We sell dress watches through high-street jewellers and want a self-winding skeleton wristwatch, in a rose-gold tone, for customers who like to see the works move.
It will be our own movement as well as our own case, so that the range isn't tied to another firm's calibre.

1. Volume: 50,000 a year.
2. It shows hours, minutes and seconds, the time on a 24-hour scale, and at a glance whether it is day or night.
3. The beating balance is seen from the front, and the works from the back.
4. It winds on the wrist and by the crown, and runs at least 40 hours after it is taken off fully wound.
5. It can be regulated to within 30 seconds a day.
6. No more than 46 mm across the case, without crown and lugs, and 15.5 mm thick over the glasses, to pass under a cuff.
7. No more than 85 g with its band.
8. The band adjusts over at least 30 mm. Owners must be able to fit other 20 mm bands on standard spring bars, 1.5 mm thick with 0.8 mm tips.
9. Sealed to IP67.
10. Everyday knocks of 100 g do no harm.
11. No leaded metal touches the skin, and nickel release passes the European limit.
12. Factory cost: 70 euros or less, complete and boxed.

Our works has presses, sliding-head lathes, milling, grinding, wire forming, laser cutting, heat treatment, plating and lacquering, and hobbing down to module 0.3. Partners do die casting, forging, plastic and metal-powder moulding, electroforming, textiles and leather. The watch trade supplies jewels, springs, ball bearings, sapphire and mineral glass, seals, screws, bracelets and whole movements.

The designer's answer:

**What the numbers ask for**

Forty hours off the wrist sets the barrel, 15.5 mm sets how the movement is stacked, and 70 euros sets the materials. Two loads matter. The mainspring's full torque, about 8 N mm, is what the rotor must wind against. A 100 g knock acts on every mass that hangs off its axis, and the rotor is the worst.

**Barrel beside the train, balance in the open**

The barrel could lie behind the train, which would free the front. Its drum is 1.6 mm high, and this watch comes out at 14.0 mm, so stacking would give 15.6 mm and miss the limit. The barrel therefore stands beside the centre, between 12 and 3.

The balance, 9 mm across, stands 9.6 mm below the centre, clear of the hands' wheels and under a pierced bridge. The plate is 36 mm across; with the case wall the watch is 41 mm.

**Forty hours from one spring**

The spring is 0.14 x 1.0 x 300 mm in a 12.4 mm bore, on a 2.8 mm core. It lies in about 18 coils when wound and 8.5 when run down, so it gives some 9 turns. The barrel's 48 teeth drive 8 leaves on the centre pinion, one turn in 6 hours: 9 x 6 = 54 hours.

From the centre, 64:8 and 60:8 give 60 turns an hour at the fourth arbor. With 72:8 and a 20-tooth escape wheel that makes 60 x 9 x 20 x 2 = 21,600 beats an hour. At 28,800 the same spring would feed a third more impulses, each with a quarter less energy.

**Seconds at the centre, and something turning at 9**

Putting the fourth arbor at the centre would drive the seconds hand directly, but leave the dial at 9 still. I put it 7.6 mm to the left, where it carries a spoked indicator. The third wheel also drives a second 8-leaf pinion at the centre for the seconds needle. That pinion carries no load and would flutter within its backlash, so a bronze spring drags on its hub.

The 24-hour hand and the day/night disc share one idler, geared to turn both once a day.

**A rotor that can beat the mainspring**

The rotor is a half disc 0.7 mm thick with a deep rim. Its moment is about 35 g mm, so gravity gives 0.35 N mm, far short of 8. One turn moves a 120-tooth ratchet wheel by four teeth, and 8 leaves drive the 38-tooth winding wheel: 30 x 4.75 = 142.5 to 1. On average that offers 50 N mm before friction; in mid-stroke, where the eccentric's 0.33 mm throw moves the wheel fastest, it offers 21, still well over 8.

A flat rotor of the same moment would be 1.4 mm thick and add 0.7 mm to the watch. Instead the rim drops round the edge of the train bridge with 0.25 mm of air.

Reversing wheels would wind in both directions but need extra arbors. One blanked steel lever on an eccentric, with a pushing and a pulling claw, does it alone.

**Teeth finer than our hobs**

From the centre wheel on, the train is module 0.14 to 0.18, like the hands' wheels, and our hobs stop at 0.3. Wheels are stamped with their teeth, which asks for a solid rim under the roots and a true bore. The train's pinions are metal injection moulded in 420 stainless steel; pivots are then turned, hardened and polished. The barrel, at module 0.3, is turned and hobbed, with its teeth clear of the drum.

The centre wheel is spring steel, because its two spokes grip the minute tube and slip when the hands are set.

**Where 70 euros decides the metal**

A steel case would have to be machined round four lugs. A zinc die casting brings the lugs with it and needs only its seats and thread turned and its holes drilled; it asks for draft and for plating. The main plate is zinc too. Its pillars, steady pins, bridge posts and stem blocks rise from a 0.75 mm floor, and milling them from brass would cut most of the blank away. Jewel seats and threads are drilled in one jig. Bridge and cocks are stamped brass.

Both glasses are mineral. Jewels, mainspring, hairspring, shock settings, glasses, seals, screws, spring bars and the rotor's ball bearing are bought.

**Keeping water out**

A snap back relies on its fit to squeeze a seal. I use a stainless back screwed in at 37 x 0.5 mm, with a 0.6 mm O-ring in a 0.48 mm seat, squeezed 20%. The crown's 0.5 mm O-ring works in a 0.4 mm gap, also 20%, and stays in its tube when the crown is pulled out 0.7 mm. The glasses sit in gaskets squeezed 16%.

**A band within 85 g**

The watch head weighs nearly 60 g. A steel bracelet 160 x 19 x 2.5 mm, two-thirds solid, adds 40 g and breaks the limit. Leather folded double does not. Seven holes 6 mm apart give 36 mm of adjustment.

**Putting it together**

1. Press jewels and the rotor post into plate and bridges; fix wheels on pinions; load the barrel.
2. Lay the winding and sliding pinions into the plate from the back. Fit the third cock and minute tube from the front. From the back add centre wheel, barrel, centre cock, train and train bridge, then click and pawl lever.
3. From the front add fork and cock, setting parts, hands' wheels and dial, then balance and bridge, indicator and hands.
4. Fit crown tube and front glass to the case. Lower the movement into it from the back, add the spacer, slide in crown and stem, and tighten the setting lever's screw.
5. Screw on the rotor and the back, then fit the band.

**Check against the brief**

- Volume: every process above suits 50,000 a year.
- Displays: met; hours, minutes, seconds and day/night at 60:1, 12:1 and one turn in 24 hours. Against scales of sixty divisions alone, the 24-hour hand could be read only by its angle. So the dial has a 24-hour scale about its centre, midnight at the top, with figures 1.1 mm high at the even hours and dots at the odd, sunk 0.1 mm and to be filled with brown lacquer, which isn't in the model yet. The minute track is kept to 0.6 mm to make room, and the figures start 15.3 mm from the centre; day ring and balance bridge end at 14.95 and 14.9, so neither breaks the scale.
- Works visible: met; the balance at 6, and a 22.8 mm clear window behind, of which the rotor covers half at any time.
- Winding and 40 hours: 54 hours by sum; to be tested.
- Rate: to be tested. The regulator should trim about 1% either way, some 860 seconds a day.
- Size: met; 41 mm of the 46 allowed, and 14.0 mm of 15.5.
- Mass: met at 70 g against 85, to be confirmed on the scales.
- Band: met, for other bands up to 4 mm thick at the bar; 36 mm of adjustment where 30 is asked, a 20 mm lug gap, and 0.9 mm holes for the bars' tips.
- IP67: to be tested.
- Knocks: to be tested. At 100 g the rotor puts 35 N mm into its post; over 0.50 mm³ at the weakest section that is 70 MPa. Half-hard C360 yields at about 310 MPa, which leaves a factor of four for the notch at the post's shoulder.
- Skin: met for lead; the crown tube is leaded brass, but it ends hidden behind the crown. Nickel under only 0.5 µm of gold can't be trusted for the two years of wear that the limit covers, so case, crown, buckle and tongue have lead-free white bronze under their gold instead, which may cost more. Nickel release is still to be tested, as the back is stainless steel, which holds nickel.
- Cost: not costed. Zinc castings, stamped wheels, moulded pinions and mineral glass serve it, but pieces, plating, assembly and box must be priced and summed against the 70 euros before release.

Weak spots that stay open:

- A fall onto a hard floor far exceeds 100 g. At 1,000 g the sum for the rotor post gives 700 MPa, and it would bend. The buyer must say whether the watch has to survive such falls; if so, the post must be hardened steel.
- Zinc plate, stamped teeth and thin gold will wear sooner than milled brass, cut teeth and a thicker coat. What service life the buyer expects is still to be asked.
- The hands clear each other by 0.3 mm at the blades but only 0.1 mm at the collars, and the glass by 0.35 mm. Their tolerances and end play have to be added up before release.
- Regulator and stud carrier grip their groove by 0.04 mm, less than ordinary punching scatters, so they need sorting.
- The yoke, ratchet pinion, seconds pipe and hour hand have close fits that need watching in production.
- The dial's screws can be reached only with the movement out of its case.
- The dial's only figures belong to the 24-hour hand, which ends 5.5 mm short of them. A hand that reached them would sweep only 0.15 mm above the balance bridge's screws. Whether the short hand reads well enough is a question for the buyer; if not, those screws need lower heads and the hand more length.

design.py (build123d, millimetres) builds the pieces and their assembly, and ends with product, the parts list, where each made piece names the folder of its shop programs. Its other words: bodies: what moves as one, the first standing still; joins: how the copies of a body hold; joints: a tree, each at 0 in the pose drawn; holds_by: the pair that keeps a setting, or hand, or load; stops: copies that meet at the end of a range; loops: pins that close a linkage; couples: gears, screws, belts and cables; followers: pushed along until they touch; springs: their two ends; order: each copy with the way it comes from, and how far; show: about six seconds of the product at work; stands: false if it is held, hung or bolted down; along: threaded on before the wire is fixed; pushed: stays until it is moved on; bends: pressed aside as the other moves; yearly: how many are made in a year; spec: the ratings, loads, sizes and flows of such a product. Part 1 of 3:

FILE: design.py
"""Self-winding open-dial wristwatch: 17 jewels, 21,600 beats an hour, 24-hour hand and day/night disc."""
import math

from build123d import *


# Pieces are drawn with x to 3 o'clock, y to 12 and z to the crystal; z = 0 is the main plate's front.
UP = (Align.CENTER, Align.CENTER, Align.MIN)
CUT = Mode.SUBTRACT
O = Vector(0, 0)


def polar(r, angle, about=O):
    return Vector(about) + Vector(r, 0).rotate(Axis.Z, angle)


def heading(a, b):
    return math.degrees(math.atan2(b.Y - a.Y, b.X - a.X))


def meet(a, ra, b, rb, side):
    """The point ra from a and rb from b, to the left (1) or right (-1) of the way from a to b."""
    d = (b - a).length
    return polar(ra, heading(a, b) + side * math.degrees(math.acos((ra**2 + d**2 - rb**2) / (2 * ra * d))), a)


def swung(point, angle, about):
    return about + (point - about).rotate(Axis.Z, angle)


def apart(a, b):
    """Centre distance of two gears."""
    return a[0] * ((a[1] + b[1]) / 2 + a[2] + b[2])


PLAY, FINE_PLAY, TUBE_PLAY, CEMENT = 0.05, 0.02, 0.1, 0.03  # running fit; on a ground face or a steady pin; in a drawn tube; cemented or soldered seat
MOULDED_PLAY, STEADY_SLOT = 0.1, 0.3  # running fit in a bore that is moulded and hardened; a steady pin's way along its slot
TIGHT, BITE, HAND_FIT = 0.02, 0.07, 0.03  # press fit; what the corners of a moulded seat add to it; a hand's, as a share of its pipe

# Case
CASE_R, CASE_TOP, CASE_PARTING, CASE_BOTTOM = 20.5, 5.95, -1.5, -6.3  # heights
BEZEL_R, BEZEL_Z, FOOT_R, SIGHT_R, BORE_R = 20.1, 3.7, 19.8, 17.3, 18.05
LUG_GAP, DRAFT = 20, 1
LUG_PLAN = [(LUG_GAP / 2, 16.6), (14.3, 13), (13.6, 19), (12.7, 23.2), (LUG_GAP / 2, 24.1)]
LUG_TOP, LUG_UNDER = [(12, 2.9), (19.5, 2), (24.3, -1.3)], [(24.3, -4.4), (20, -4.3), (12, -2.6)]  # side view
BAR_Y, BAR_Z, BAR_HOLE = 22.4, -3, 0.9  # holes for a spring bar 20 x 1.5
CRYSTAL_D, CRYSTAL_T, CRYSTAL_Z, LEAD_IN = 35.6, 1.2, 5.1, 0.12
GASKET_T, GASKET_STRETCH, GASKET_GAP = 0.45, 0.1, 0.38  # I-gaskets: wall, bore under the glass's size, room between glass and seat
KEY_W, KEY_R = 2, 18.35  # lugs at 12 that keep plate and spacer from turning
BACK_THREAD, BACK_PITCH, BACK_IN, BACK_OUT, RELIEF = 37, 0.5, -3.8, -7.7, 0.9
SEAL_CORD, SEAL_R, SEAL_DEEP = 0.6, 19.3, 0.48  # O-ring 37 x 0.6
WINDOW_D, WINDOW_T, ROOM_R, ROOM_Z, SPACER_CRUSH = 24, 0.8, 17.05, -6.6, 0.2
NOTCHES, NOTCH_R, NOTCH_D, NOTCH_DEEP = 6, 17.6, 2, 0.5  # for the case key
CROWN_D, CROWN_X, CROWN_L, CAP_D, CAP_L, FLUTES = 5.8, 20.6, 2.4, 4.8, 0.6, (0.3, 18, 0.25)
POST_D, POST_NOSE_D, TUBE_D, CROWN_SEAL_X, CROWN_CORD, CROWN_GROOVE = 2.7, 2.2, 3.5, 19.2, 0.5, (1.95, 0.7)

# Dial and hands
DIAL_R, DIAL_Z, DIAL_T, OPENING_R, RELIEF_T = 18, 1.25, 0.5, 12, 0.15
FACE_Z = DIAL_Z + DIAL_T
FEET_R, FEET_ANGLES, FOOT_D, FOOT_L, DIAL_SCREW_Z, DIAL_SCREW = 15.8, (55, 200), 1, 1.9, 0.25, 1.5
TRACK_R, TICK_L, TICK_W, TICK_DEEP, RELIEF_SLOPE = 16.9, 0.6, 0.16, 0.1, 33
SCALE_R, FIGURE_W, FIGURE_PITCH, DOT_D = 15.85, 0.14, 0.76, 0.3  # 24-hour scale, clear of day ring and balance bridge
FIGURES = {  # each is one line of strokes
    "0": [(-0.24, -0.3), (-0.24, 0.3), (-0.1, 0.48), (0.1, 0.48), (0.24, 0.3), (0.24, -0.3), (0.1, -0.48), (-0.1, -0.48), (-0.24, -0.3)],
    "1": [(-0.14, 0.3), (0.04, 0.48), (0.04, -0.48)],
    "2": [(-0.24, 0.3), (-0.1, 0.48), (0.1, 0.48), (0.24, 0.3), (0.24, 0.12), (-0.24, -0.48), (0.24, -0.48)],
    "4": [(0.12, -0.48), (0.12, 0.48), (-0.26, -0.2), (0.28, -0.2)],
    "6": [(0.16, 0.48), (-0.24, 0.04), (-0.24, -0.3), (-0.1, -0.48), (0.1, -0.48), (0.24, -0.3), (0.24, -0.12), (0.1, 0.04), (-0.24, 0.04)],
    "8": [(0.1, 0.02), (0.22, 0.16), (0.22, 0.34), (0.1, 0.48), (-0.1, 0.48), (-0.22, 0.34), (-0.22, 0.16), (-0.1, 0.02),
          (-0.24, -0.14), (-0.24, -0.32), (-0.1, -0.48), (0.1, -0.48), (0.24, -0.32), (0.24, -0.14), (0.1, 0.02), (-0.1, 0.02)],
}
SCROLL_R, SCROLL_SWING, SCROLLS, BEAD_R, BEADS = 13.6, 0.65, 18, 15, 180
TAB_HALF, TAB_KNEE = 1.25, 5
DAY, FOURTH, SETTER, BALANCE = Vector(0, 9.4), Vector(-7.6, 0), Vector(6.7, 0), Vector(0, -9.6)
RING_R, RING_T, DAY_SIGHT, SECONDS_SIGHT, DAY_WINDOW = 5.55, 0.4, 4.2, 4.45, 4.8
BEADED_RING, INDICATOR_R, INDICATOR_HUB, INDICATOR_SPOKES = (2.85, 3.55), 2.75, 0.95, 6
STUD_R, STUD_D, STUD_HEAD, STUD_ROUND = 4.05, 0.45, (0.65, 0.3), 0.2
SUN, SUN_R, RAYS = Vector(0, 1.95), 1.15, 15
STARS = [(-3, -1.3, 0.42), (-2, -1.4, 0.28), (-1.2, -1, 0.28), (-2.6, -2.3, 0.28), (-1.8, -3, 0.36), (-0.6, -2.1, 0.3), (-0.9, -3.6, 0.3),
         (0.3, -3.6, 0.36), (0.6, -2.3, 0.3), (1.1, -2.9, 0.24), (1.7, -3.3, 0.28), (2.8, -2.4, 0.34), (1.8, -1.3, 0.3), (2.7, -1.4, 0.22), (3.4, -0.9, 0.28)]
HAND_T, HAND_EDGE, HAND_COLLAR = 0.2, 0.18, 0.2
# Lance hands: length, widest place, half width there, end of the inlay, hub radius, pipe diameter, height, angle.
DAY_HAND = (9.8, 4.1, 0.85, 7.9, 1.5, 2.2, 3.05, -62)
HOUR_HAND = (8.4, 4.5, 0.85, 7.2, 1.2, 1.5, 3.55, 146)
MINUTE_HAND = (14.1, 5.8, 0.8, 10, 1, 0.8, 4.05, 40)
NEEDLE_L, NEEDLE_Z, NEEDLE_ANGLE = 7.2, 4.55, -129
NEEDLE_D, NEEDLE_PIPE, NEEDLE_GRIP = 0.4, (0.7, 0.4), 0.01  # bore of its pipe, diameter and length of that, oversize of the arbor

# Gears: module, teeth, profile shift
BARREL_GEAR, CENTRE_PINION = (0.3, 48, -0.4), (0.3, 8, 0.4)  # 6 hours a turn
CENTRE_WHEEL, THIRD_PINION = (0.17, 64, -0.4), (0.17, 8, 0.4)
THIRD_WHEEL, FOURTH_PINION = (0.18, 60, -0.4), (0.18, 8, 0.4)  # 8 x 7.5 = 60
FOURTH_WHEEL, ESCAPE_PINION, ESCAPE_TEETH = (0.14, 72, -0.4), (0.14, 8, 0.4), 20  # 60 x 9 x 20 x 2 = 21,600
CANNON_PINION, MINUTE_WHEEL = (0.14, 10, 0.4), (0.14, 30, -0.4)
MINUTE_PINION, HOUR_WHEEL = (0.14, 8, 0.4), (0.14, 32, -0.4)  # 3 x 4 = 12
IDLER_WHEEL, DAY_WHEEL = (0.14, 20, 0.4), (0.14, 64, -0.4)  # 24 hours a turn
IDLER_PINION, DAY_HAND_WHEEL = [(apart(HOUR_WHEEL, IDLER_WHEEL) / 21, n, x) for n, x in ((10, 0.4), (32, -0.4))]
SETTING_WHEEL, SLIDER_TEETH, SLIDER_TOOTH = (0.14, 58, 0.4), 22, (0.3, 0.2, 0.08)  # height, width at root and tip
WINDING_PINION, CROWN_WHEEL, WINDING_WHEEL, RATCHET_PINION = (0.3, 15, 0), (0.3, 24, 0), (0.3, 38, 0), (0.3, 8, 0.4)
BACKLASH, SETTING_BACKLASH, CROSSED_BACKLASH = 0.02, 0.04, 0.12

# Arbors
ESCAPE_TO_PALLET, PALLET_TO_BALANCE = 3.55, 3.95
CROWN_POST = Vector(10.15, 0)
BARREL = meet(O, apart(BARREL_GEAR, CENTRE_PINION), CROWN_POST, apart(CROWN_WHEEL, WINDING_WHEEL), 1)
RATCHET = meet(O, BARREL.length, BARREL, apart(WINDING_WHEEL, RATCHET_PINION), 1)
THIRD = meet(O, apart(CENTRE_WHEEL, THIRD_PINION), FOURTH, apart(THIRD_WHEEL, FOURTH_PINION), -1)
ESCAPE = meet(FOURTH, apart(FOURTH_WHEEL, ESCAPE_PINION), BALANCE, ESCAPE_TO_PALLET + PALLET_TO_BALANCE, -1)
LINE = heading(ESCAPE, BALANCE)
PALLET = polar(ESCAPE_TO_PALLET, LINE, ESCAPE)
MINUTE = meet(O, apart(CANNON_PINION, MINUTE_WHEEL), SETTER, apart(MINUTE_WHEEL, SETTING_WHEEL), -1)
IDLER = meet(O, apart(HOUR_WHEEL, IDLER_WHEEL), DAY, apart(IDLER_WHEEL, DAY_WHEEL), 1)
PIVOT_D, PIVOT_L, LONG_PIVOT_D, SEAT_D, STUB_HOLE, STUB_SEAT_D = 0.15, 0.4, 0.4, 0.8, 0.75, 1
JEWEL_D, SMALL_JEWEL_D, JEWEL_T, MINUTE_TUBE_D = 2, 1.2, 0.4, MINUTE_HAND[5]
JEWEL_HOLE = JEWEL_D - TIGHT  # reamed, for friction jewels and shock settings 2.0

# Plate, bridges and levels
PLATE_T, RIM_R, GATE_X, BRIDGE_Z, BRIDGE_T, BRIDGE_R = 0.75, 17, -17.8, -3.9, 1, 14.5
BRIDGE_BACK, FRONT_END, BACK_END = BRIDGE_Z - BRIDGE_T, -PLATE_T - FINE_PLAY, BRIDGE_Z + FINE_PLAY
WHEEL_T, CENTRE_Z, ESCAPE_Z, FOURTH_Z, THIRD_Z = 0.2, -1.15, -1.65, -2.7, -3.38
CENTRE_T, SPOKE_W, SPOKE_GAP, SPOKE_GRIP, THIRD_LEAVES = 0.25, 0.55, 0.6, 0.06, -0.85
MOTION_T, MINUTE_Z, HOUR_Z, DAY_HAND_Z = 0.3, 0.05, 0.45, 0.85
COCK_T, CENTRE_COCK_Z, CENTRE_COCK_SCREWS = 0.4, -1.9, [Vector(4.9, -5), Vector(7.2, -3.6)]
CENTRE_COCK_PINS = [Vector(3.4, -5.6), Vector(6.5, -1.6)]
DRAG_T, DRAG_W, DRAG_HUB_D, DRAG_HUB_L, DRAG_PRELOAD = 0.15, 0.13, 1, 0.35, 0.15  # friction spring of the centre seconds
THIRD_COCK_SCREW, THIRD_COCK_PIN = Vector(-7.8, 6.2), Vector(-6.7, 10.8)
PALLET_COCK_T, PALLET_COCK_SCREWS, PALLET_COCK_PINS = 0.3, [polar(2.9, a, BALANCE) for a in (210, 330)], [polar(2.75, a, BALANCE) for a in (180, 0)]
LEVER, YOKE = Vector(15.3, -3.2), Vector(11.9, -6)
PILLARS, STEADY_PINS, PILLAR_R, STEADY_D = [polar(13.3, 100), polar(13.3, 220), YOKE], [polar(13.3, 109), polar(13.3, 229)], 1.2, 0.8
SCREW_D, SCREW_PITCH, SCREW_HOLE, SCREW_HEAD, SCREW_HIGH, SHOULDER_D, SHOULDER_L = 1, 0.25, 1.1, 1.5, 0.3, 1.4, 0.5
PILLAR_HOLE = 1.2  # ISO 273 medium, as the train bridge's screws stand far from its fixed pin
LONG_SCREW, SHORT_SCREW, CLICK_SCREW, WIDE_SCREW, SHOULDER_THREAD = 2.2, 1.4, 1.2, 1.2, 1

# Barrel and self-winding
BARREL_Z, BARREL_H, BARREL_FLOOR, BARREL_FACE, BARREL_HUB_Z, DRUM_D, DRUM_BORE, LID_D = -1.35, 1.6, 0.25, 0.35, -0.85, 13.4, 12.4, 12.7
CORE_D, JOURNAL_D, ARBOR_PIVOT_D, WINDING_SQUARE, HOOK, HOOK_ANGLE = 2.8, 2, 1, 1.2, 0.4, -35
MAINSPRING = (0.14, 1, 12)  # thickness, height, coils: its bridle slips at about 8 N mm
WINDING_T, CROWN_WHEEL_T, RATCHET_T, RATCHET_JOURNAL, RATCHET_SQUARE = 0.3, 0.4, 0.4, 2, 1.2
RATCHET_R, RATCHET_TEETH, RATCHET_DEEP, UNDERCUT, PAWL_PRELOAD, CLICK_PRELOAD = 4.2, 120, 0.15, 0.08, 0.05, 0.15
PAWL_T, PAWL_W, PAWL_SEAT, PEG_D = 0.15, 0.18, 0.1, 1
CLICK_T, CLICK_W, CLICK_ANGLE, CLICK_PEGS = 0.2, 0.24, 150, [Vector(-11.3, 1.5), Vector(-13.1, -1.7)]
CLICK = sum(CLICK_PEGS, O) / 2
RATCHET_Z, PAWL_Z = BRIDGE_BACK - PLAY - RATCHET_T, BRIDGE_BACK - PAWL_SEAT - PLAY - PAWL_T
THROW, ECCENTRIC_D, ROTOR_R, ROTOR_Z, ROTOR_T, ROTOR_RIM_Z = 0.33, 3.8, 16.8, -6.3, 0.7, -3.25
BEARING, BEARING_Z, BEARING_GRIP = (1.8, 6, 0.8), -6.4, 0.01  # four-point rotor bearing
ROTOR_POST_D, POST_NECK_D, POST_FLANGE_D, POST_TAP_L, POST_HOLE_L = 2, 2.2, 4.6, 1.55, 1.9

# Escapement
ESCAPE_R, ESCAPE_TOOTH = 3, [(0.6, -12), (0.25, -4.6), (0.02, -1.3), (0, 0), (0.6, -6)]  # depth and angle of each corner
PALLET_SPAN, STONE_W, STONE_L, LIFT, LOCK, DRAW = 63, 0.3, 0.95, 0.27, 0.05, 15
FORK_Z, FORK_T, FORK_W, FORK_SWING, BANK_AT, BANK_D = -1.75, 0.45, 0.5, 7.5, 2, 0.7
SLOT_X, HORN_R, HORN_ANGLES, DART_X, DART_T = 2.8, 1.04, (37.5, 49), 3.38, 0.5
IMPULSE_R, IMPULSE_D, IMPULSE_FLAT, ROLLER_R, ROLLER_Z, ROLLER_T, POISE_D = 0.9, 0.4, 0.07, 1.3, -1.2, 0.75, 0.28
SAFETY_R, SAFETY_Z, CRESCENT_D, WAIST = 0.7, -2.3, 0.55, (0.7, 0.7)  # diameter, length
BALANCE_R, BALANCE_RIM, BALANCE_Z, BALANCE_T, COLLET_D = 4.5, 0.75, 0.75, 0.25, 1.4
STAFF_D, STAFF_NECK, STAFF_PIVOT, PIVOT_DOME, SHOCK_TRAVEL = 0.6, (0.3, 0.45), (0.08, 0.28), 0.03, 0.15  # diameter, length
HAIRSPRING, HAIRSPRING_R, HAIRSPRING_Z = (0.024, 0.125, 10), 2.25, 1.2  # thickness, height, coils: 3 Hz
# Balance bridge
ORNAMENT_Z, ORNAMENT_T, ORNAMENT_W, EAR_X, EAR_R = 1.9, 0.6, 0.75, 7.05, 1.35
EAR_POST_D, EAR_SOCKET = 2, 0.15  # each ear is located by a socket on its post
LOBES = [(0, 0, 5.3), (0, 4.4, 1.8), (-3.3, 3, 1.65), (3.3, 3, 1.65)]  # x, y, radius
ORNAMENT_ARMS = [[(1.5 * side, 1), (1.8 * side, 2.7), (2.7 * side, 4.1)] for side in (1, -1)]
EARS = [BALANCE + Vector(x, 0) for x in (-EAR_X, EAR_X)]
SETTING_D, CAP_JEWEL_D, ARM_T, SPRING_STUD_R, SPRING_STUD_D = 3.2, 1.3, 0.15, 3.1, 0.8
CARRIER_ANGLE, REGULATOR_ANGLE, STUD_SLOT, STUD_L, ARM_RING = 240, 303, (0.08, 0.2), 1, 0.2
SETTING_GROOVE_D, SETTING_LIP, CURB_D, CURB_PIN_D, CURB_GAP = 1.92, 0.1, 0.7, 0.2, 0.035

# Keyless works, measured along the stem
STEM_Z, STEM_D, PILOT_D, STEM_SQUARE, COLLAR_D, PULL, SHIFT = -1.35, 1.2, 0.8, 0.9, 1.8, 0.7, 0.8
PILOT_X, SQUARE_X, SLIDER_X, NECK_X, FLANGE_X, SAW_X, PINION_X = 8.9, 10.4, 11.5, 12.05, 12.8, 13.2, 13.55
BLOCK_X, COLLAR_X, GROOVE_X, GROOVE_W, THREAD_X, STEM_END = 14.2, 14.95, 15.65, 0.7, 16.3, 18
SLIDER_D, SLIDER_NECK_D, SAW_TEETH, SAW_H, LEVER_T, YOKE_LEAF_W, DETENT_LEAF_W = 3.4, 2, 10, 0.32, 0.4, 0.5, 1.5
LEVER_POST_D, LEVER_BOSS_Z, LEVER_TIP_D, RELEASE, YOKE_POST_D = 1.7, -1.5, 0.6, 0.5, 1.8
YOKE_COVER_Z, YOKE_COVER_T, YOKE_COVER_SCREWS = LEVER_T + 2 * PLAY, 0.3, [YOKE, Vector(13.3, 4)]
LEVER_PIN, LEVER_NOSE, LEVER_TAIL, FINGER = Vector(GROOVE_X, 0), Vector(13.1, -4.1), Vector(15.9, -6.05), Vector((NECK_X + FLANGE_X) / 2, 0)
LEVER_TURN, YOKE_TURN = math.degrees(math.asin(PULL / -LEVER.Y)), math.degrees(math.asin(SHIFT / -YOKE.Y))
DETENT = [(14.7, -8.4), (16.1, -6.3), (15.4, -5.95), (15.15, -6.65), (13.9, -7.4)]  # its ridge lies midway in the tail's travel
SPRING_FOOT = [polar(15.4, a) for a in (245, 256, 267)]  # pin, screw, pin

# Strap
STRAP_W, STRAP_T, LOOP_R, EYE_R, TUCK_R = 19.8, 1, 25, 1.5, 3
SHORT_LEAN, LONG_LEAN = 30, 12  # how steeply each half leaves its bar
SHORT_RUN, TAIL_ANGLE, TIP_L, FLAP_SLOPE = 14, 36, 12, 25
HOLES, HOLE_PITCH, HOLE_L, HOLE_W = 7, 6, 3, 1.6
COVER_T, COVER_ANGLE, PAD_HALF, PAD_H, WELT_X, WELT_H, FILLER_W = 0.5, 110, 7, 1.2, 9.2, 0.25, 10
SEAM_X, STITCH_ANGLE, STITCHES, STITCH_L, THREAD_D = 8, 5.2, 19, 2.35, 0.55
KEEPER_W, KEEPER_LAP, BUCKLE_L, BUCKLE_W, BUCKLE_T, BUCKLE_TILT, TONGUE_W, TONGUE_T, TONGUE_HOLE = 4, 6, 12, 2, 2.4, 29, 1.6, 1.2, 1

# Spring bar 20 x 1.5
BAR_L = 20  # distance between the lugs, the size it is sold by
BAR_TUBE = 1.5  # tube and flange diameter
BAR_TIP = 0.8  # diameter of the tips
BAR_OUT = 1.1  # length of a tip beyond the outer flange
BAR_FLANGE = 0.4  # thickness of each flange; the groove between the two is as wide
BAR_GO = 1.4  # travel of each pin into the tube
BAR_NECK = 0.8  # diameter of the pin inside the tube


# ---- Shapes that several pieces share
def teeth(gear, backlash=BACKLASH, addendum=None):
    """A 20 degree involute gear with a tooth on +x."""
    m, n, shift = gear
    pressure = math.radians(20)
    base, root = m * n / 2 * math.cos(pressure), m * (n / 2 - 1.25 + shift)
    tip = m * (n / 2 + shift + (addendum or (0.8 if n <= 10 else 1)))

    def flank(r, side):
        roll = math.acos(min(1, base / r))
        half = (math.pi / 2 + 2 * shift * math.tan(pressure) - backlash / m) / n + math.tan(pressure) - pressure - math.tan(roll) + roll
        return polar(r, side * math.degrees(half))

    rise, fall = [[flank(r, side) for r in (root, (root + tip) / 2, tip)] for side in (-1, 1)]
    tooth = [ThreePointArc(*rise), Line(rise[2], fall[2]), ThreePointArc(*fall[::-1]), Line(fall[0], rise[0].rotate(Axis.Z, 360 / n))]
    return Face(Wire([e.edge().rotate(Axis.Z, 360 * k / n) for k in range(n) for e in tooth]))


def link(a, b, width):
    """A round-ended bar from a to b."""
    a, b = Vector(a), Vector(b)
    with BuildSketch() as bar:
        with Locations((a + b) / 2):
            SlotCenterToCenter((b - a).length, width, rotation=heading(a, b))
    return bar.sketch


def band(points, width):
    """A strip along the arc through three points."""
    with BuildSketch() as strip:
        SlotArc(Edge.make_three_point_arc(*points), width)
    return strip.sketch


def discs(places, d):
    with BuildSketch() as sketch:
        with Locations(*places):
            Circle(d / 2)
    return sketch.sketch


def steady_slot(pin, fixed, width=STEADY_D + FINE_PLAY):
    """It points at the fixed pin, and takes up the scatter of the distance between the two."""
    return link(*[polar(way * STEADY_SLOT / 2, heading(pin, fixed), pin) for way in (-1, 1)], width)


def steps(*rows):
    """A round piece from rows of diameter, from, to."""
    with BuildPart() as piece:
        for d, a, b in rows:
            with Locations((0, 0, min(a, b))):
                Cylinder(d / 2, abs(b - a), align=UP)
    return piece.part


def sleeve(d, bore, a, b):
    with BuildPart() as piece:
        add(steps((d, a, b)))
        add(steps((bore, a, b)), mode=CUT)
    return piece.part

def biting(d, z, length):
    """A six-cornered seat, d over its corners, which cut into the round hole of what is pressed on."""
    with BuildPart() as seat:
        with BuildSketch(Plane.XY.offset(z)):
            RegularPolygon(d / 2, 6)
        extrude(amount=length)
    return seat.part


def raised(outline, height=RELIEF_T):
    """Coined relief, with sloping flanks."""
    with BuildPart() as relief:
        with BuildSketch():
            add(outline)
        extrude(amount=height, taper=RELIEF_SLOPE)
    return relief.part


def ticks(r, z, length, five_length):
    """The V-grooves of a scale of 60, every fifth one bolder."""
    plain, bold = [Pos(r, 0, z) * Rot(180, 0, 0) * raised(Face.make_rect(*size), TICK_DEEP) for size in ((length, TICK_W), (five_length, 1.6 * TICK_W))]
    return [(plain if k % 5 else bold).rotate(Axis.Z, 6 * k) for k in range(60)]


def crossings(hub, rim, count, arm):
    """The windows between a wheel's arms."""
    with BuildSketch() as windows:
        Circle(rim)
        Circle(hub, mode=CUT)
        with PolarLocations(rim / 2, count):
            Rectangle(rim, arm, mode=CUT)
        fillet(vertices(), 0.15)
    return windows.sketch


def wheel(outline, z, t, bore, windows=None, square=False):
    with BuildPart() as piece:
        with BuildSketch(Plane.XY.offset(z)):
            add(outline)
            Rectangle(bore, bore, mode=CUT) if square else Circle(bore / 2, mode=CUT)
            if windows:
                add(crossings(*windows), mode=CUT)
        extrude(amount=t)
    return piece.part


def pinion(gear, a, b, *rows, seats=(), bore=0):
    """Leaves from a to b on a stepped arbor. Most are finer than any hob, so pinions are metal injection mouldings"""
    with BuildPart() as piece:
        with BuildSketch(Plane.XY.offset(a)):
            add(teeth(gear))
        extrude(amount=b - a)
        if rows:
            add(steps(*rows))
        for seat in seats:
            add(biting(*seat))
        if bore:
            Cylinder(bore / 2, 20, mode=CUT)
    return piece.part


def pivots(front=FRONT_END, length=PIVOT_L, d=PIVOT_D):
    return [(d, front, front + length), (PIVOT_D, BACK_END - PIVOT_L, BACK_END)]

def spiral(inner, outer, t, coils, *last):
    """A flat spring of half circles that widens clockwise from +x, and ends through the radii in last."""
    halves = 2 * coils
    count = halves - len(last)
    radii = [inner + (outer - inner) * k / count for k in range(count + 1)] + list(last)
    sides = []
    for edge in (-t / 2, t / 2):
        ends = [Vector((-1) ** k * (r + edge), 0) for k, r in enumerate(radii)]
        sides.append([Edge.make_tangent_arc(ends[k], (0, -(-1) ** k), ends[k + 1]) for k in range(halves)])
    caps = [Edge.make_line(sides[0][k] @ at, sides[1][k] @ at) for k, at in ((0, 0), (-1, 1))]
    return Face(Wire(sides[0] + sides[1] + caps))


# ---- Case
CASE_BORE = [(BACK_THREAD / 2, CASE_BOTTOM + SEAL_DEEP), (BACK_THREAD / 2, BACK_IN + RELIEF), (BORE_R, BACK_IN + RELIEF), (BORE_R, FACE_Z), (SIGHT_R, FACE_Z)]
CRYSTAL_SEAT_R, WINDOW_SEAT_R, WINDOW_Z = CRYSTAL_D / 2 + GASKET_GAP, WINDOW_D / 2 + GASKET_GAP, BACK_OUT + WINDOW_T
CRYSTAL_SEAT = [(SIGHT_R + 0.3, CRYSTAL_Z), (CRYSTAL_SEAT_R, CRYSTAL_Z), (CRYSTAL_SEAT_R, CASE_TOP - LEAD_IN), (CRYSTAL_SEAT_R + LEAD_IN, CASE_TOP)]


def lug():
    with BuildPart() as piece:
        for rise in (-5, 0, 5):  # draft both ways from the parting
            inset = abs(rise) * math.tan(math.radians(DRAFT))
            plan = [(x + inset * (1 if x == LUG_GAP / 2 else -1), y - inset) for x, y in LUG_PLAN]
            with BuildSketch(Plane.XY.offset(CASE_PARTING + rise)):
                with BuildLine():
                    ThreePointArc(*plan[1:4])
                    Polyline(*plan[3:], *plan[:2])
                make_face()
                fillet(vertices().sort_by(Axis.Y)[-2:], 0.5)
        loft(ruled=True)
        with BuildSketch(Plane.YZ):
            with BuildLine():
                ThreePointArc(*LUG_TOP)
                Line(LUG_TOP[-1], LUG_UNDER[0])
                ThreePointArc(*LUG_UNDER)
                Line(LUG_UNDER[-1], LUG_TOP[0])
            make_face()
        extrude(amount=CASE_R, both=True, mode=Mode.INTERSECT)
    return piece.part


def case_body(inside):
    """Band, bezel and lugs, round an inside profile that runs from the back to the front."""
    with BuildPart() as case:
        with BuildSketch(Plane.XZ):
            with BuildLine():
                Polyline((FOOT_R, CASE_BOTTOM), *inside, (18.6, CASE_TOP))
                RadiusArc((18.6, CASE_TOP), (BEZEL_R, BEZEL_Z), 2.5)
                RadiusArc((BEZEL_R, BEZEL_Z), (CASE_R - 0.1, BEZEL_Z - 0.4), 0.45)
                Line((CASE_R - 0.1, BEZEL_Z - 0.4), (CASE_R, CASE_PARTING))
                RadiusArc((CASE_R, CASE_PARTING), (FOOT_R, CASE_BOTTOM), 25)
            make_face()
        revolve(axis=Axis.Z)
        pair = [lug(), mirror(lug(), Plane.YZ, mode=Mode.PRIVATE)]
        add(pair + [p.rotate(Axis.Z, 180) for p in pair])
        with BuildSketch(Plane.XY.offset(CASE_BOTTOM)), Locations((0, KEY_R - 1)):  # keyway
            Rectangle(KEY_W - 2 * CASE_BOTTOM * math.tan(math.radians(DRAFT)), 2.4)
        extrude(amount=0.3 - CASE_BOTTOM, taper=DRAFT, mode=CUT)
    return case.part


def make_case():
    with BuildPart() as case:
        add(case_body([(SEAL_R, CASE_BOTTOM), (SEAL_R, CASE_BOTTOM + SEAL_DEEP), *CASE_BORE, *CRYSTAL_SEAT]))
        with BuildSketch(Plane.YZ):
            add(discs([(-BAR_Y, BAR_Z), (BAR_Y, BAR_Z)], BAR_HOLE))
        extrude(amount=CASE_R, both=True, mode=CUT)
        add(ON_STEM * steps((TUBE_D, SIGHT_R, CASE_R + 1)), mode=CUT)
    return case.part


def make_crystal():
    with BuildPart() as glass:
        add(steps((CRYSTAL_D, CRYSTAL_Z, CRYSTAL_Z + CRYSTAL_T)))
        chamfer(edges().sort_by(Axis.Z)[-1], 0.3)
        chamfer(edges().sort_by(Axis.Z)[0], LEAD_IN)
    return glass.part


def gasket(glass, a, b):
    return sleeve(glass - GASKET_STRETCH + 2 * GASKET_T, glass - GASKET_STRETCH, a, b)


def make_crystal_gasket():
    return gasket(CRYSTAL_D, CRYSTAL_Z, CASE_TOP)


BACK_INSIDE = [(ROOM_R, BACK_IN), (ROOM_R, ROOM_Z), (WINDOW_D / 2 - 0.6, ROOM_Z), (WINDOW_D / 2 - 0.6, WINDOW_Z), (WINDOW_SEAT_R, WINDOW_Z),
               (WINDOW_SEAT_R, BACK_OUT + LEAD_IN), (WINDOW_SEAT_R + LEAD_IN, BACK_OUT)]
BACK_NECK_R = BACK_THREAD / 2 - 0.35
BACK_RIM = [(FOOT_R - 0.8, BACK_OUT), (FOOT_R, CASE_BOTTOM - 0.4), (FOOT_R, CASE_BOTTOM)]


def make_back():
    with BuildPart() as back:
        with BuildSketch(Plane.XZ):
            Polygon(*BACK_INSIDE, *BACK_RIM, (BACK_NECK_R, CASE_BOTTOM), (BACK_NECK_R, CASE_BOTTOM + RELIEF),
                    (BACK_THREAD / 2, CASE_BOTTOM + RELIEF), (BACK_THREAD / 2, BACK_IN), align=None)
        revolve(axis=Axis.Z)
        with Locations((0, 0, BACK_OUT)), PolarLocations(NOTCH_R, NOTCHES):
            Cylinder(NOTCH_D / 2, NOTCH_DEEP, align=UP, mode=CUT)
    return back.part


def make_window():
    with BuildPart() as glass:
        add(steps((WINDOW_D, BACK_OUT, WINDOW_Z)))
        chamfer(edges().filter_by(GeomType.CIRCLE), LEAD_IN)
    return glass.part


def make_window_gasket():
    return gasket(WINDOW_D, BACK_OUT, WINDOW_Z)


def make_back_seal():
    return Torus((BACK_THREAD + SEAL_CORD) / 2, SEAL_CORD / 2)


def key(a, b):
    return Pos(0, KEY_R - 0.4, a) * Box(KEY_W - PLAY, 0.8, b - a, align=UP, mode=Mode.PRIVATE)


def make_spacer():  # the back squeezes it, and so presses plate and dial against the case's flange
    with BuildPart() as spacer:
        with BuildSketch(Plane.XZ):
            Polygon((ROOM_R, BACK_IN - SPACER_CRUSH), (DIAL_R, BACK_IN - SPACER_CRUSH), (DIAL_R - 0.05, -PLATE_T), (ROOM_R + 0.05, -PLATE_T), align=None)
        revolve(axis=Axis.Z)
        add(key(BACK_IN - SPACER_CRUSH, -PLATE_T))
        with BuildSketch(Plane.YZ), Locations((0, STEM_Z)):  # notch for the crown
            RectangleRounded(POST_D + 0.3, POST_D + 0.3, 0.6)
        extrude(amount=CASE_R, mode=CUT)
    return spacer.part


ON_STEM = Pos(0, 0, STEM_Z) * Rot(0, 90, 0)  # pieces on the stem are drawn along z
CROWN_END = CROWN_X + CROWN_L + CAP_L
CROWN_TAP_L, CROWN_SINK = STEM_END - THREAD_X + 0.6, 1.5
CROWN_PROFILE = [(POST_NOSE_D / 2, THREAD_X), (POST_NOSE_D / 2, DIAL_R), (POST_D / 2, DIAL_R + 0.25), (POST_D / 2, CROWN_X), (CAP_D / 2, CROWN_X),
                 (CROWN_D / 2, CROWN_X + 0.4), (CROWN_D / 2, CROWN_X + CROWN_L - 0.3), (CAP_D / 2, CROWN_X + CROWN_L), (CAP_D / 2, CROWN_END - 0.3)]
CAP_DOME_R = 10


def make_crown():
    with BuildPart() as crown:
        with BuildSketch(Plane.XZ):
            with BuildLine():
                Polyline((0, CROWN_END), (0, THREAD_X), *CROWN_PROFILE)
                RadiusArc(CROWN_PROFILE[-1], (0, CROWN_END), -CAP_DOME_R)
            make_face()
        revolve(axis=Axis.Z)
        with BuildSketch():
            add(teeth(FLUTES))
        extrude(amount=CROWN_END, mode=Mode.INTERSECT)
        add(sleeve(TUBE_D, CROWN_GROOVE[0], CROWN_SEAL_X - CROWN_GROOVE[1] / 2, CROWN_SEAL_X + CROWN_GROOVE[1] / 2), mode=CUT)
        add(steps((STEM_D, THREAD_X, STEM_END + 0.1), (STEM_D - SCREW_PITCH, THREAD_X, THREAD_X + CROWN_TAP_L)), mode=CUT)
        with Locations((0, 0, THREAD_X)):  # the countersink lets it seat on the stem's collar
            Cone(CROWN_SINK / 2, 0, CROWN_SINK / 2, align=UP, mode=CUT)
    return crown.part


def make_crown_tube():  # its cement seals it in the case
    with BuildPart() as tube:
        add(sleeve(TUBE_D - CEMENT, POST_D + PLAY, BORE_R + PLAY, CROWN_X - PLAY))
        chamfer(edges().group_by(Axis.Z)[-1].sort_by(SortBy.RADIUS)[0], LEAD_IN)
    return tube.part


def make_crown_seal():
    return Torus((CROWN_GROOVE[0] + POST_D + PLAY) / 4, CROWN_CORD / 2)


# ---- Dial and hands
def lobes(grow, ears=True):
    """The outline of the balance bridge about the balance, wider by grow."""
    with BuildSketch() as outline:
        for x, y, r in LOBES:
            add(discs([(x, y)], 2 * (r + grow)))
        if ears:
            add(discs([(-EAR_X, 0), (EAR_X, 0)], 2 * (EAR_R + grow)))
            Polygon((-EAR_X, -0.8 - grow), (EAR_X, -0.8 - grow), (EAR_X, 0.6 + grow), (3, 3.2 + grow), (-3, 3.2 + grow), (-EAR_X, 0.6 + grow), align=None)
    return outline.sketch


def dial_lands(grow=0):
    """Where the dial carries its rings and borders the balance bridge."""
    with BuildSketch() as lands:
        add(discs([DAY, FOURTH], 2 * (RING_R + 0.1 + grow)))
        add(Pos(BALANCE) * lobes(0.5 + grow))
    return lands.sketch


def dial_blank():
    with BuildPart() as dial:
        with BuildSketch(Plane.XY.offset(DIAL_Z)):
            Circle(DIAL_R)
            Circle(OPENING_R, mode=CUT)
            add(dial_lands())
            add(discs([polar(RING_R + 0.2, -54, FOURTH)], 1.4))
            with BuildLine():  # the tab at 3 ends under the hands in a ring that keeps the wheels down
                ThreePointArc((1, 0.25), (3.2, 0.95), (TAB_KNEE, TAB_HALF))
                Polyline((TAB_KNEE, TAB_HALF), (OPENING_R + 1, TAB_HALF), (OPENING_R + 1, 0))
                mirror(about=Plane.XZ)
                Line((1, 0.25), (1, -0.25))
            make_face()
            Circle(DAY_HAND[4] + PLAY)
            add(discs([O], DAY_HAND[5] + 0.1), mode=CUT)
            add(discs([DAY], 2 * DAY_WINDOW), mode=CUT)
            add(discs([FOURTH], 0.8), mode=CUT)
            add(discs([polar(STUD_R, a, FOURTH) for a in range(0, 360, 90)], STUD_D), mode=CUT)
            add(Pos(BALANCE) * lobes(-0.45, ears=False), mode=CUT)
            add(discs(EARS, EAR_POST_D + 2 * PLAY), mode=CUT)
        extrude(amount=DIAL_T)
    return dial.part


def scrollwork():
    """A running vine with a curl and two leaves in each bay, between a plain and a beaded border"""
    with BuildPart() as pattern:
        for side in (1, -1):
            motif = [band([(0.05 * side, -1.05), (SCROLL_SWING * side, 0), (0.05 * side, 1.05)], 0.26),
                     band([(-0.6 * side, -0.75), (0.15 * side, -0.05), (-0.3 * side, 0.6)], 0.22),
                     link((-0.3 * side, -0.22), (-0.7 * side, -0.35), 0.22), link((-0.3 * side, 0.1), (-0.7 * side, 0.25), 0.22)]
            with PolarLocations(SCROLL_R, SCROLLS, start_angle=180 / SCROLLS * (side < 0)):
                add([raised(outline) for outline in motif])
        with PolarLocations(BEAD_R, BEADS):
            add(BEAD)
        with BuildSketch(Plane.XZ):
            with Locations((OPENING_R + 0.5, 0), (BEAD_R - 0.35, 0)):
                Polygon((-0.1, 0), (0.1, 0), (0, RELIEF_T), align=None)
        revolve(axis=Axis.Z)
        with BuildSketch():
            add(dial_lands(-0.05))
        extrude(amount=1, both=True, mode=CUT)
    return pattern.part


BEAD = raised(discs([O], 0.3))


def figures(number):
    """A number in strokes, about its middle."""
    with BuildSketch() as sketch:
        for k, digit in enumerate(number):
            middle = Vector(FIGURE_PITCH * (k - (len(number) - 1) / 2), 0)
            points = [middle + Vector(p) for p in FIGURES[digit]]
            for ends in zip(points, points[1:]):
                add(link(*ends, FIGURE_W))
    return sketch.sketch


def hour_scale():
    """Figures at the even hours and dots at the odd, with midnight at the top; the lower figures are turned to stand upright."""
    with BuildSketch() as scale:
        for hour in range(2, 25, 2):
            add(Rot(0, 0, -15 * hour) * Pos(0, SCALE_R) * Rot(0, 0, 180 * (6 < hour < 18)) * figures(str(hour)))
        add(discs([polar(SCALE_R, 15 * k) for k in range(1, 24, 2)], DOT_D))
    return scale.sketch


def make_dial():
    with BuildPart() as dial:
        add(dial_blank())
        add(Pos(0, 0, FACE_Z) * scrollwork())
        add(ticks(TRACK_R, FACE_Z, TICK_L, TICK_L), mode=CUT)
        with BuildSketch(Plane.XY.offset(FACE_Z)):
            add(hour_scale())
        extrude(amount=-TICK_DEEP, mode=CUT)
    return dial.part


def make_dial_foot():
    return steps((FOOT_D, -FOOT_L, 0))


def scale_ring(sight):
    with BuildPart() as ring:
        add(sleeve(2 * RING_R, 2 * sight, 0, RING_T))
        chamfer(edges().group_by(Axis.Z)[-1], TICK_DEEP)
        add(ticks((RING_R + sight) / 2, RING_T, 0.45, 0.7), mode=CUT)
    return ring.part


def make_day_ring():
    return scale_ring(DAY_SIGHT)


def make_seconds_ring():
    return scale_ring(SECONDS_SIGHT)


def make_beaded_ring():
    with BuildPart() as ring:
        add(sleeve(2 * BEADED_RING[1], 2 * BEADED_RING[0], 0, RING_T))
        with Locations((0, 0, RING_T)), PolarLocations(BEADED_RING[1] - 0.22, 48):
            add(BEAD)
    return ring.part


def make_dial_stud():
    with BuildPart() as stud:
        add(steps((STUD_D - CEMENT, -DIAL_T, 0), (STUD_HEAD[0], 0, STUD_HEAD[1])))
        fillet(edges().sort_by(Axis.Z)[-1], STUD_ROUND)
    return stud.part


def indicator_blank():
    with BuildPart() as indicator:
        with BuildSketch():
            Circle(INDICATOR_R)
            with BuildSketch(mode=CUT):
                with PolarLocations(2.25, INDICATOR_SPOKES, start_angle=180 / INDICATOR_SPOKES):
                    Ellipse(0.85, 0.92)
                Circle(INDICATOR_R - 0.28, mode=Mode.INTERSECT)
            Circle(INDICATOR_HUB, mode=CUT)
        extrude(amount=MOTION_T)
    return indicator.part


def make_indicator():
    with BuildPart() as indicator:
        add(indicator_blank())
        for r, count in ((INDICATOR_HUB + 0.23, 3 * INDICATOR_SPOKES), *[(1.55 + 0.4 * k, INDICATOR_SPOKES) for k in range(3)]):  # chasing on hub and spokes, as beads
            with Locations((0, 0, MOTION_T)), PolarLocations(r, count):
                add(BEAD)
    return indicator.part


def make_indicator_hub():
    return sleeve(2 * INDICATOR_HUB - CEMENT, hand_bore(LONG_PIVOT_D), 0, MOTION_T)


def make_mask():
    with BuildPart() as mask:
        with BuildSketch():
            with BuildLine():
                RadiusArc((0, 1.05), (1, 0.4), 1.1)
                ThreePointArc((1, 0.4), (2.6, 1.15), (5, -0.3))
                Line((5, -0.3), (4.6, -1.7))
                ThreePointArc((4.6, -1.7), (2.9, -0.1), (1.3, -0.7))
                RadiusArc((1.3, -0.7), (0, -1.45), 1.5)
                mirror(about=Plane.YZ)
            make_face()
            Circle(DAY_WINDOW - PLAY, mode=Mode.INTERSECT)
            Circle(STUB_HOLE / 2, mode=CUT)
        extrude(amount=MOTION_T)
    return mask.part


def make_day_disc():  # sun and stars, the marks that it is read by, are pierced over the brass wheel
    with BuildPart() as disc:
        with BuildSketch():
            Circle(DAY_SIGHT + 0.15)
            Circle(0.55, mode=CUT)
            add(discs([SUN], 2 * SUN_R), mode=CUT)
            for angle in [90 + 15 * (k - RAYS // 2) for k in range(RAYS)]:
                reach = 1.95 + 1.4 * (1 - math.sin(math.radians(angle)))
                add(link(polar(SUN_R + 0.3, angle, SUN), polar(min(reach, 3.3), angle, SUN), 0.17), mode=CUT)
            for x, y, r in STARS:
                Polygon(*[polar(r / (1 + k % 2), 90 + 36 * k, (x, y)) for k in range(10)], align=None, mode=CUT)
        extrude(amount=WHEEL_T)
    return disc.part


def inlay_outline(hand):
    length, widest, half, end, hub = hand[:5]
    upper = [(hub + 0.8, 0.2), (widest, half - HAND_EDGE), (end, max(0.09, half * (length - end) / (length - widest) - HAND_EDGE - 0.05))]
    return upper + [(x, -y) for x, y in upper[::-1]]


def hand_bore(pipe):
    return round(pipe * (1 - HAND_FIT), 2)


def lance(hand):
    length, widest, half, end, hub = hand[:5]
    upper = [(0, 0.3), (hub + 0.6, 0.35), (widest, half), (end, inlay_outline(hand)[2][1] + HAND_EDGE), (length, 0.05)]
    with BuildPart() as piece:
        with BuildSketch():
            Polygon(*[(x, -y) for x, y in upper], *upper[::-1], align=None)
            Circle(hub)
            Circle(hand_bore(hand[5]) / 2, mode=CUT)
            Polygon(*inlay_outline(hand)[::-1], align=None, mode=CUT)
        extrude(amount=HAND_T)
    return piece.part


def inlay(hand):
    with BuildPart() as piece:
        with BuildSketch():
            Polygon(*inlay_outline(hand)[::-1], align=None)
        extrude(amount=HAND_T)
    return piece.part


def collared(hand):
    bore = hand_bore(hand[5])
    with BuildPart() as piece:
        add(lance(hand))
        add(sleeve(bore + HAND_T, bore, -HAND_COLLAR, 0))  # drawn collar
    return piece.part


def make_day_hand():
    return collared(DAY_HAND)


def make_hour_hand():
    return collared(HOUR_HAND)


def make_minute_hand():
    return collared(MINUTE_HAND)


def make_seconds_pipe():
    return sleeve(NEEDLE_PIPE[0], NEEDLE_D, HAND_T - NEEDLE_PIPE[1], HAND_T)


def make_seconds_hand():
    with BuildPart() as hand:
        with BuildSketch():
            Polygon((0, -0.13), (NEEDLE_L, -0.09), (NEEDLE_L, 0.09), (0, 0.13), align=None)
            Circle(0.55)
            Circle(hand_bore(NEEDLE_PIPE[0]) / 2, mode=CUT)
        extrude(amount=HAND_T)
    return hand.part


# ---- Plate and bridges
BANKS = [PALLET + Vector(BANK_AT, side * (FORK_W + BANK_D) / 2).rotate(Axis.Z, LINE + side * FORK_SWING) for side in (1, -1)]
FEET = [polar(FEET_R, a) for a in FEET_ANGLES]

PLATE_DRILLED = [*[(p, JEWEL_HOLE) for p in (O, FOURTH, ESCAPE)], (BARREL, ARBOR_PIVOT_D), *[(p, STUB_HOLE) for p in (MINUTE, IDLER, DAY)],
                 (LEVER, LEVER_POST_D + PLAY), *[(p, FOOT_D + PLAY) for p in FEET]]
# Bosses that are tapped through: place, diameter, back end, front end.
PLATE_TAPPED = [*[(p, 2 * PILLAR_R, BRIDGE_Z, 0) for p in PILLARS[:2]], (YOKE, YOKE_POST_D, BRIDGE_Z, YOKE_COVER_Z), (YOKE_COVER_SCREWS[1], 2, -PLATE_T, YOKE_COVER_Z),
                *[(p, EAR_POST_D, -PLATE_T, ORNAMENT_Z + EAR_SOCKET) for p in EARS], (SETTER, 1.7, -1.1, 0),
                *[(p, 2, CENTRE_COCK_Z, 0) for p in (*CENTRE_COCK_SCREWS, *PALLET_COCK_SCREWS, THIRD_COCK_SCREW, SPRING_FOOT[1])]]

# From, to, bore and reach behind the stem; the outer block backs the winding pinion close to its mesh.
STEM_BLOCKS = [(PILOT_X - 0.1, SQUARE_X - PLAY, PILOT_D + PLAY, 1.2), (BLOCK_X, COLLAR_X, STEM_D + PLAY, 1.7)]


def fork_opening():
    """The fork lifts out through it once its cock is off, and the stones are watched through it."""
    with BuildSketch() as opening:
        Circle(0.7)
        add(link(O, (PALLET_TO_BALANCE, 0), 0.9))
        for side in (1, -1):
            add(link(O, stone_end(side), 1))
            add(link(stone_end(side), stone_outline(side)[1], 1.5))
    return Pos(PALLET) * Rot(0, 0, LINE) * opening.sketch


def plate_casting():
    with BuildPart() as plate:
        add(steps((2 * DIAL_R, -PLATE_T, 0)))
        add(key(-PLATE_T, 0))
        with BuildSketch():  # room for the keyless works, the escapement and the arbors that pass through
            for a, b, half in ((SQUARE_X - PLAY, PINION_X - PLAY, 1.9), (PINION_X - PLAY, BLOCK_X, 2.7), (COLLAR_X, DIAL_R + 1, 1.3)):
                with Locations(((a + b) / 2, 0)):
                    Rectangle(b - a, 2 * half)
            for tip in (LEVER_NOSE, LEVER_TAIL):
                add(link(tip, swung(tip, -LEVER_TURN, LEVER), LEVER_TIP_D + 0.3))
            add(fork_opening())
            add(discs([BALANCE], 2 * ROLLER_R + 0.3))
            add(discs([THIRD, (-8.9, -6.6), (5.4, -6.9)], 1.4))
            add(band([polar(3.3, a, BALANCE) for a in (35, 65, 95)], 1.8))
            add(band([polar(12, a) for a in (130, 141, 152)], 1.9))
        extrude(amount=-PLATE_T, mode=CUT)
        add(sleeve(2 * DIAL_R, 2 * RIM_R, 0, DIAL_Z))  # the rim carries the dial, and stops the setting lever
        add(Pos(polar(RIM_R, -29)) * steps((7, 0, DIAL_Z)), mode=CUT)  # room for the detent
        split(bisect_by=Plane.YZ.offset(GATE_X))  # a flat keeps the gate's stub clear of the case
        with BuildSketch():  # blocks for the dial's feet
            for a in FEET_ANGLES:
                add(link(polar(FEET_R, a), polar(RIM_R - 0.3, a), 2.2))
        extrude(amount=DIAL_Z)
        with BuildSketch():  # seats of the centre cock
            for ends in zip(CENTRE_COCK_PINS, CENTRE_COCK_SCREWS):
                add(link(*ends, 1.8))
        extrude(amount=CENTRE_COCK_Z)
        with BuildSketch():  # raised field between 1 and 3, and ribs at 8 and under the day ring
            Polygon((7.9, 3.9), (10.5, 2.2), (12.6, 3), (12.6, 7), (10.4, 7.7), align=None)
            add(discs([SETTER], 9), mode=CUT)
            add(band([polar(5.9, a, FOURTH) for a in (230, 240, 250)], 0.6))
            add(band([polar(3.1, a) for a in (50, 68, 86)], 0.6))
        extrude(amount=0.3, taper=RELIEF_SLOPE)
        bosses = [*PLATE_TAPPED, (IDLER, 2.2, 0, HOUR_Z - PLAY), (LEVER, LEVER_POST_D + 0.8, LEVER_BOSS_Z, 0), *[(p, 2 * PILLAR_R, BRIDGE_Z, 0) for p in (YOKE, *STEADY_PINS)]]
        for places, end in ((STEADY_PINS, BRIDGE_BACK + 0.1), (CENTRE_COCK_PINS, CENTRE_COCK_Z - COCK_T - DRAG_T), (PALLET_COCK_PINS, PALLET_COCK_T),
                            ((*SPRING_FOOT[::2], THIRD_COCK_PIN), COCK_T)):
            bosses += [(p, STEADY_D, 0, end) for p in places]
        for place, *boss in bosses + [(p, BANK_D, FORK_Z, 0) for p in BANKS]:
            add(Pos(place) * steps(boss))
        for a, b, bore, reach in STEM_BLOCKS:
            with Locations(((a + b) / 2, 0, STEM_Z - reach)):
                Box(b - a, 2.2, reach - STEM_Z, align=UP)
    return plate.part


def radial(angle):
    """The frame of a dial screw: z runs outwards from the watch's axis."""
    return Pos(0, 0, DIAL_SCREW_Z) * Rot(0, 0, angle) * Rot(0, 90, 0)


def make_main_plate():
    with BuildPart() as plate:
        add(plate_casting())
        for place, d in PLATE_DRILLED + [(hole[0], SCREW_D) for hole in PLATE_TAPPED]:
            add(Pos(place) * steps((d, BRIDGE_Z, ORNAMENT_Z + EAR_SOCKET)), mode=CUT)
        for a, b, bore, reach in STEM_BLOCKS:
            add(ON_STEM * steps((bore, a, b)), mode=CUT)
        for a in FEET_ANGLES:
            add(radial(a) * steps((SCREW_D, FEET_R, DIAL_R + 1)), mode=CUT)
    return plate.part


BRIDGE_DRILLED = [*[(p, JEWEL_HOLE) for p in (THIRD, FOURTH, ESCAPE, PALLET, BALANCE)], (BARREL, ARBOR_PIVOT_D), (O, ROTOR_POST_D), (RATCHET, RATCHET_JOURNAL)]
BRIDGE_TAPPED = [CROWN_POST, CLICK]
# Half-sheared pegs and their heights: two locate the click, two carry the pawl lever's leaves.
BRIDGE_PEGS = [*[(p, CLICK_T) for p in CLICK_PEGS], *[(polar(5.3, heading(O, RATCHET) + a), PAWL_SEAT) for a in (-33, 33)]]


def bridge_blank():
    with BuildPart() as bridge:
        with BuildSketch(Plane.XY.offset(BRIDGE_BACK)):
            Circle(BRIDGE_R + 0.1)
            add(discs([(BRIDGE_R + 1, 0)], 6), mode=CUT)
            add(discs(PILLARS, PILLAR_HOLE), mode=CUT)
            add(steady_slot(*STEADY_PINS), mode=CUT)
            add(discs(STEADY_PINS[1:], STEADY_D + FINE_PLAY), mode=CUT)  # the round hole is the one by the escapement
            for r, a, b, w in ((10.6, 198, 206, 2.2), (4.2, 175, 350, 2.4), (10, 300, 318, 3.6), (12, 35, 80, 2)):
                add(band([polar(r, k) for k in (a, (a + b) / 2, b)], w), mode=CUT)
        extrude(amount=BRIDGE_T)
    return bridge.part


def make_train_bridge():
    with BuildPart() as bridge:
        add(bridge_blank())
        for place, high in BRIDGE_PEGS:
            add(Pos(place) * steps((PEG_D, BRIDGE_BACK - high, BRIDGE_BACK)))
            add(Pos(place) * steps((PEG_D, BRIDGE_Z - high, BRIDGE_Z)), mode=CUT)
        for place, d in BRIDGE_DRILLED + [(p, SCREW_D) for p in BRIDGE_TAPPED]:
            add(Pos(place) * steps((d, BRIDGE_BACK, BRIDGE_Z)), mode=CUT)
    return bridge.part


def make_centre_cock(reamed=True):
    with BuildPart() as cock:
        with BuildSketch(Plane.XY.offset(CENTRE_COCK_Z - COCK_T)):
            add(link(O, CENTRE_COCK_SCREWS[0], 2.9))
            add(link(*CENTRE_COCK_SCREWS, 2.4))
            for ends in zip(CENTRE_COCK_PINS, CENTRE_COCK_SCREWS):
                add(link(*ends, 1.8))
            add(steady_slot(*CENTRE_COCK_PINS, 1.8))
            add(discs(CENTRE_COCK_SCREWS, SCREW_HOLE), mode=CUT)
            add(steady_slot(*CENTRE_COCK_PINS), mode=CUT)
            add(discs(CENTRE_COCK_PINS[1:], STEADY_D + FINE_PLAY), mode=CUT)
            if reamed:
                Circle(JEWEL_HOLE / 2, mode=CUT)
        extrude(amount=COCK_T)
    return cock.part


def make_third_cock():
    with BuildPart() as cock:
        with BuildSketch():
            add(discs([THIRD_COCK_SCREW], 3.3))
            add(link((-5.6, 5.5), THIRD, 2.1))
            add(band([(-7.6, 7.4), (-6.8, 8.7), (-6.7, 10.6)], 0.55))
            add(band([(-9, 6.1), (-10.3, 5.4), (-11.6, 4.4)], 0.55))
            add(discs([THIRD_COCK_PIN], 1.7))
            add(discs([THIRD_COCK_SCREW], SCREW_HOLE), mode=CUT)
            add(discs([THIRD_COCK_PIN], STEADY_D + FINE_PLAY), mode=CUT)
            add(discs([THIRD], SMALL_JEWEL_D + FINE_PLAY), mode=CUT)
        extrude(amount=COCK_T)
        add(Pos(THIRD_COCK_SCREW) * sleeve(3.1, 2.2, COCK_T, COCK_T + RELIEF_T))
    return cock.part


def make_pallet_cock():
    with BuildPart() as cock:
        with BuildSketch():
            add(discs([BALANCE], 6.9))
            add(discs([PALLET, *PALLET_COCK_SCREWS], 2))
            add(discs([BALANCE], 4), mode=CUT)
            add(discs([PALLET], SMALL_JEWEL_D + FINE_PLAY), mode=CUT)
            add(discs(PALLET_COCK_SCREWS, SCREW_HOLE), mode=CUT)
            add(discs(PALLET_COCK_PINS, STEADY_D + FINE_PLAY), mode=CUT)
        extrude(amount=PALLET_COCK_T)
    return cock.part


def ornament_blank():
    with BuildPart() as bridge:
        with BuildSketch():
            add(lobes(0))
            add(lobes(-ORNAMENT_W, ears=False), mode=CUT)
            Rectangle(2 * EAR_X, ORNAMENT_W)
            Circle(SETTING_D / 2 + 0.5)
            for arm in ORNAMENT_ARMS:
                add(band(arm, 0.55))
            add(discs([(-EAR_X, 0), (EAR_X, 0)], SCREW_HOLE), mode=CUT)
        extrude(amount=ORNAMENT_T)
    return bridge.part


def ear_sockets():
    return [Pos(x, 0) * steps((EAR_POST_D + FINE_PLAY, 0, EAR_SOCKET)) for x in (-EAR_X, EAR_X)]
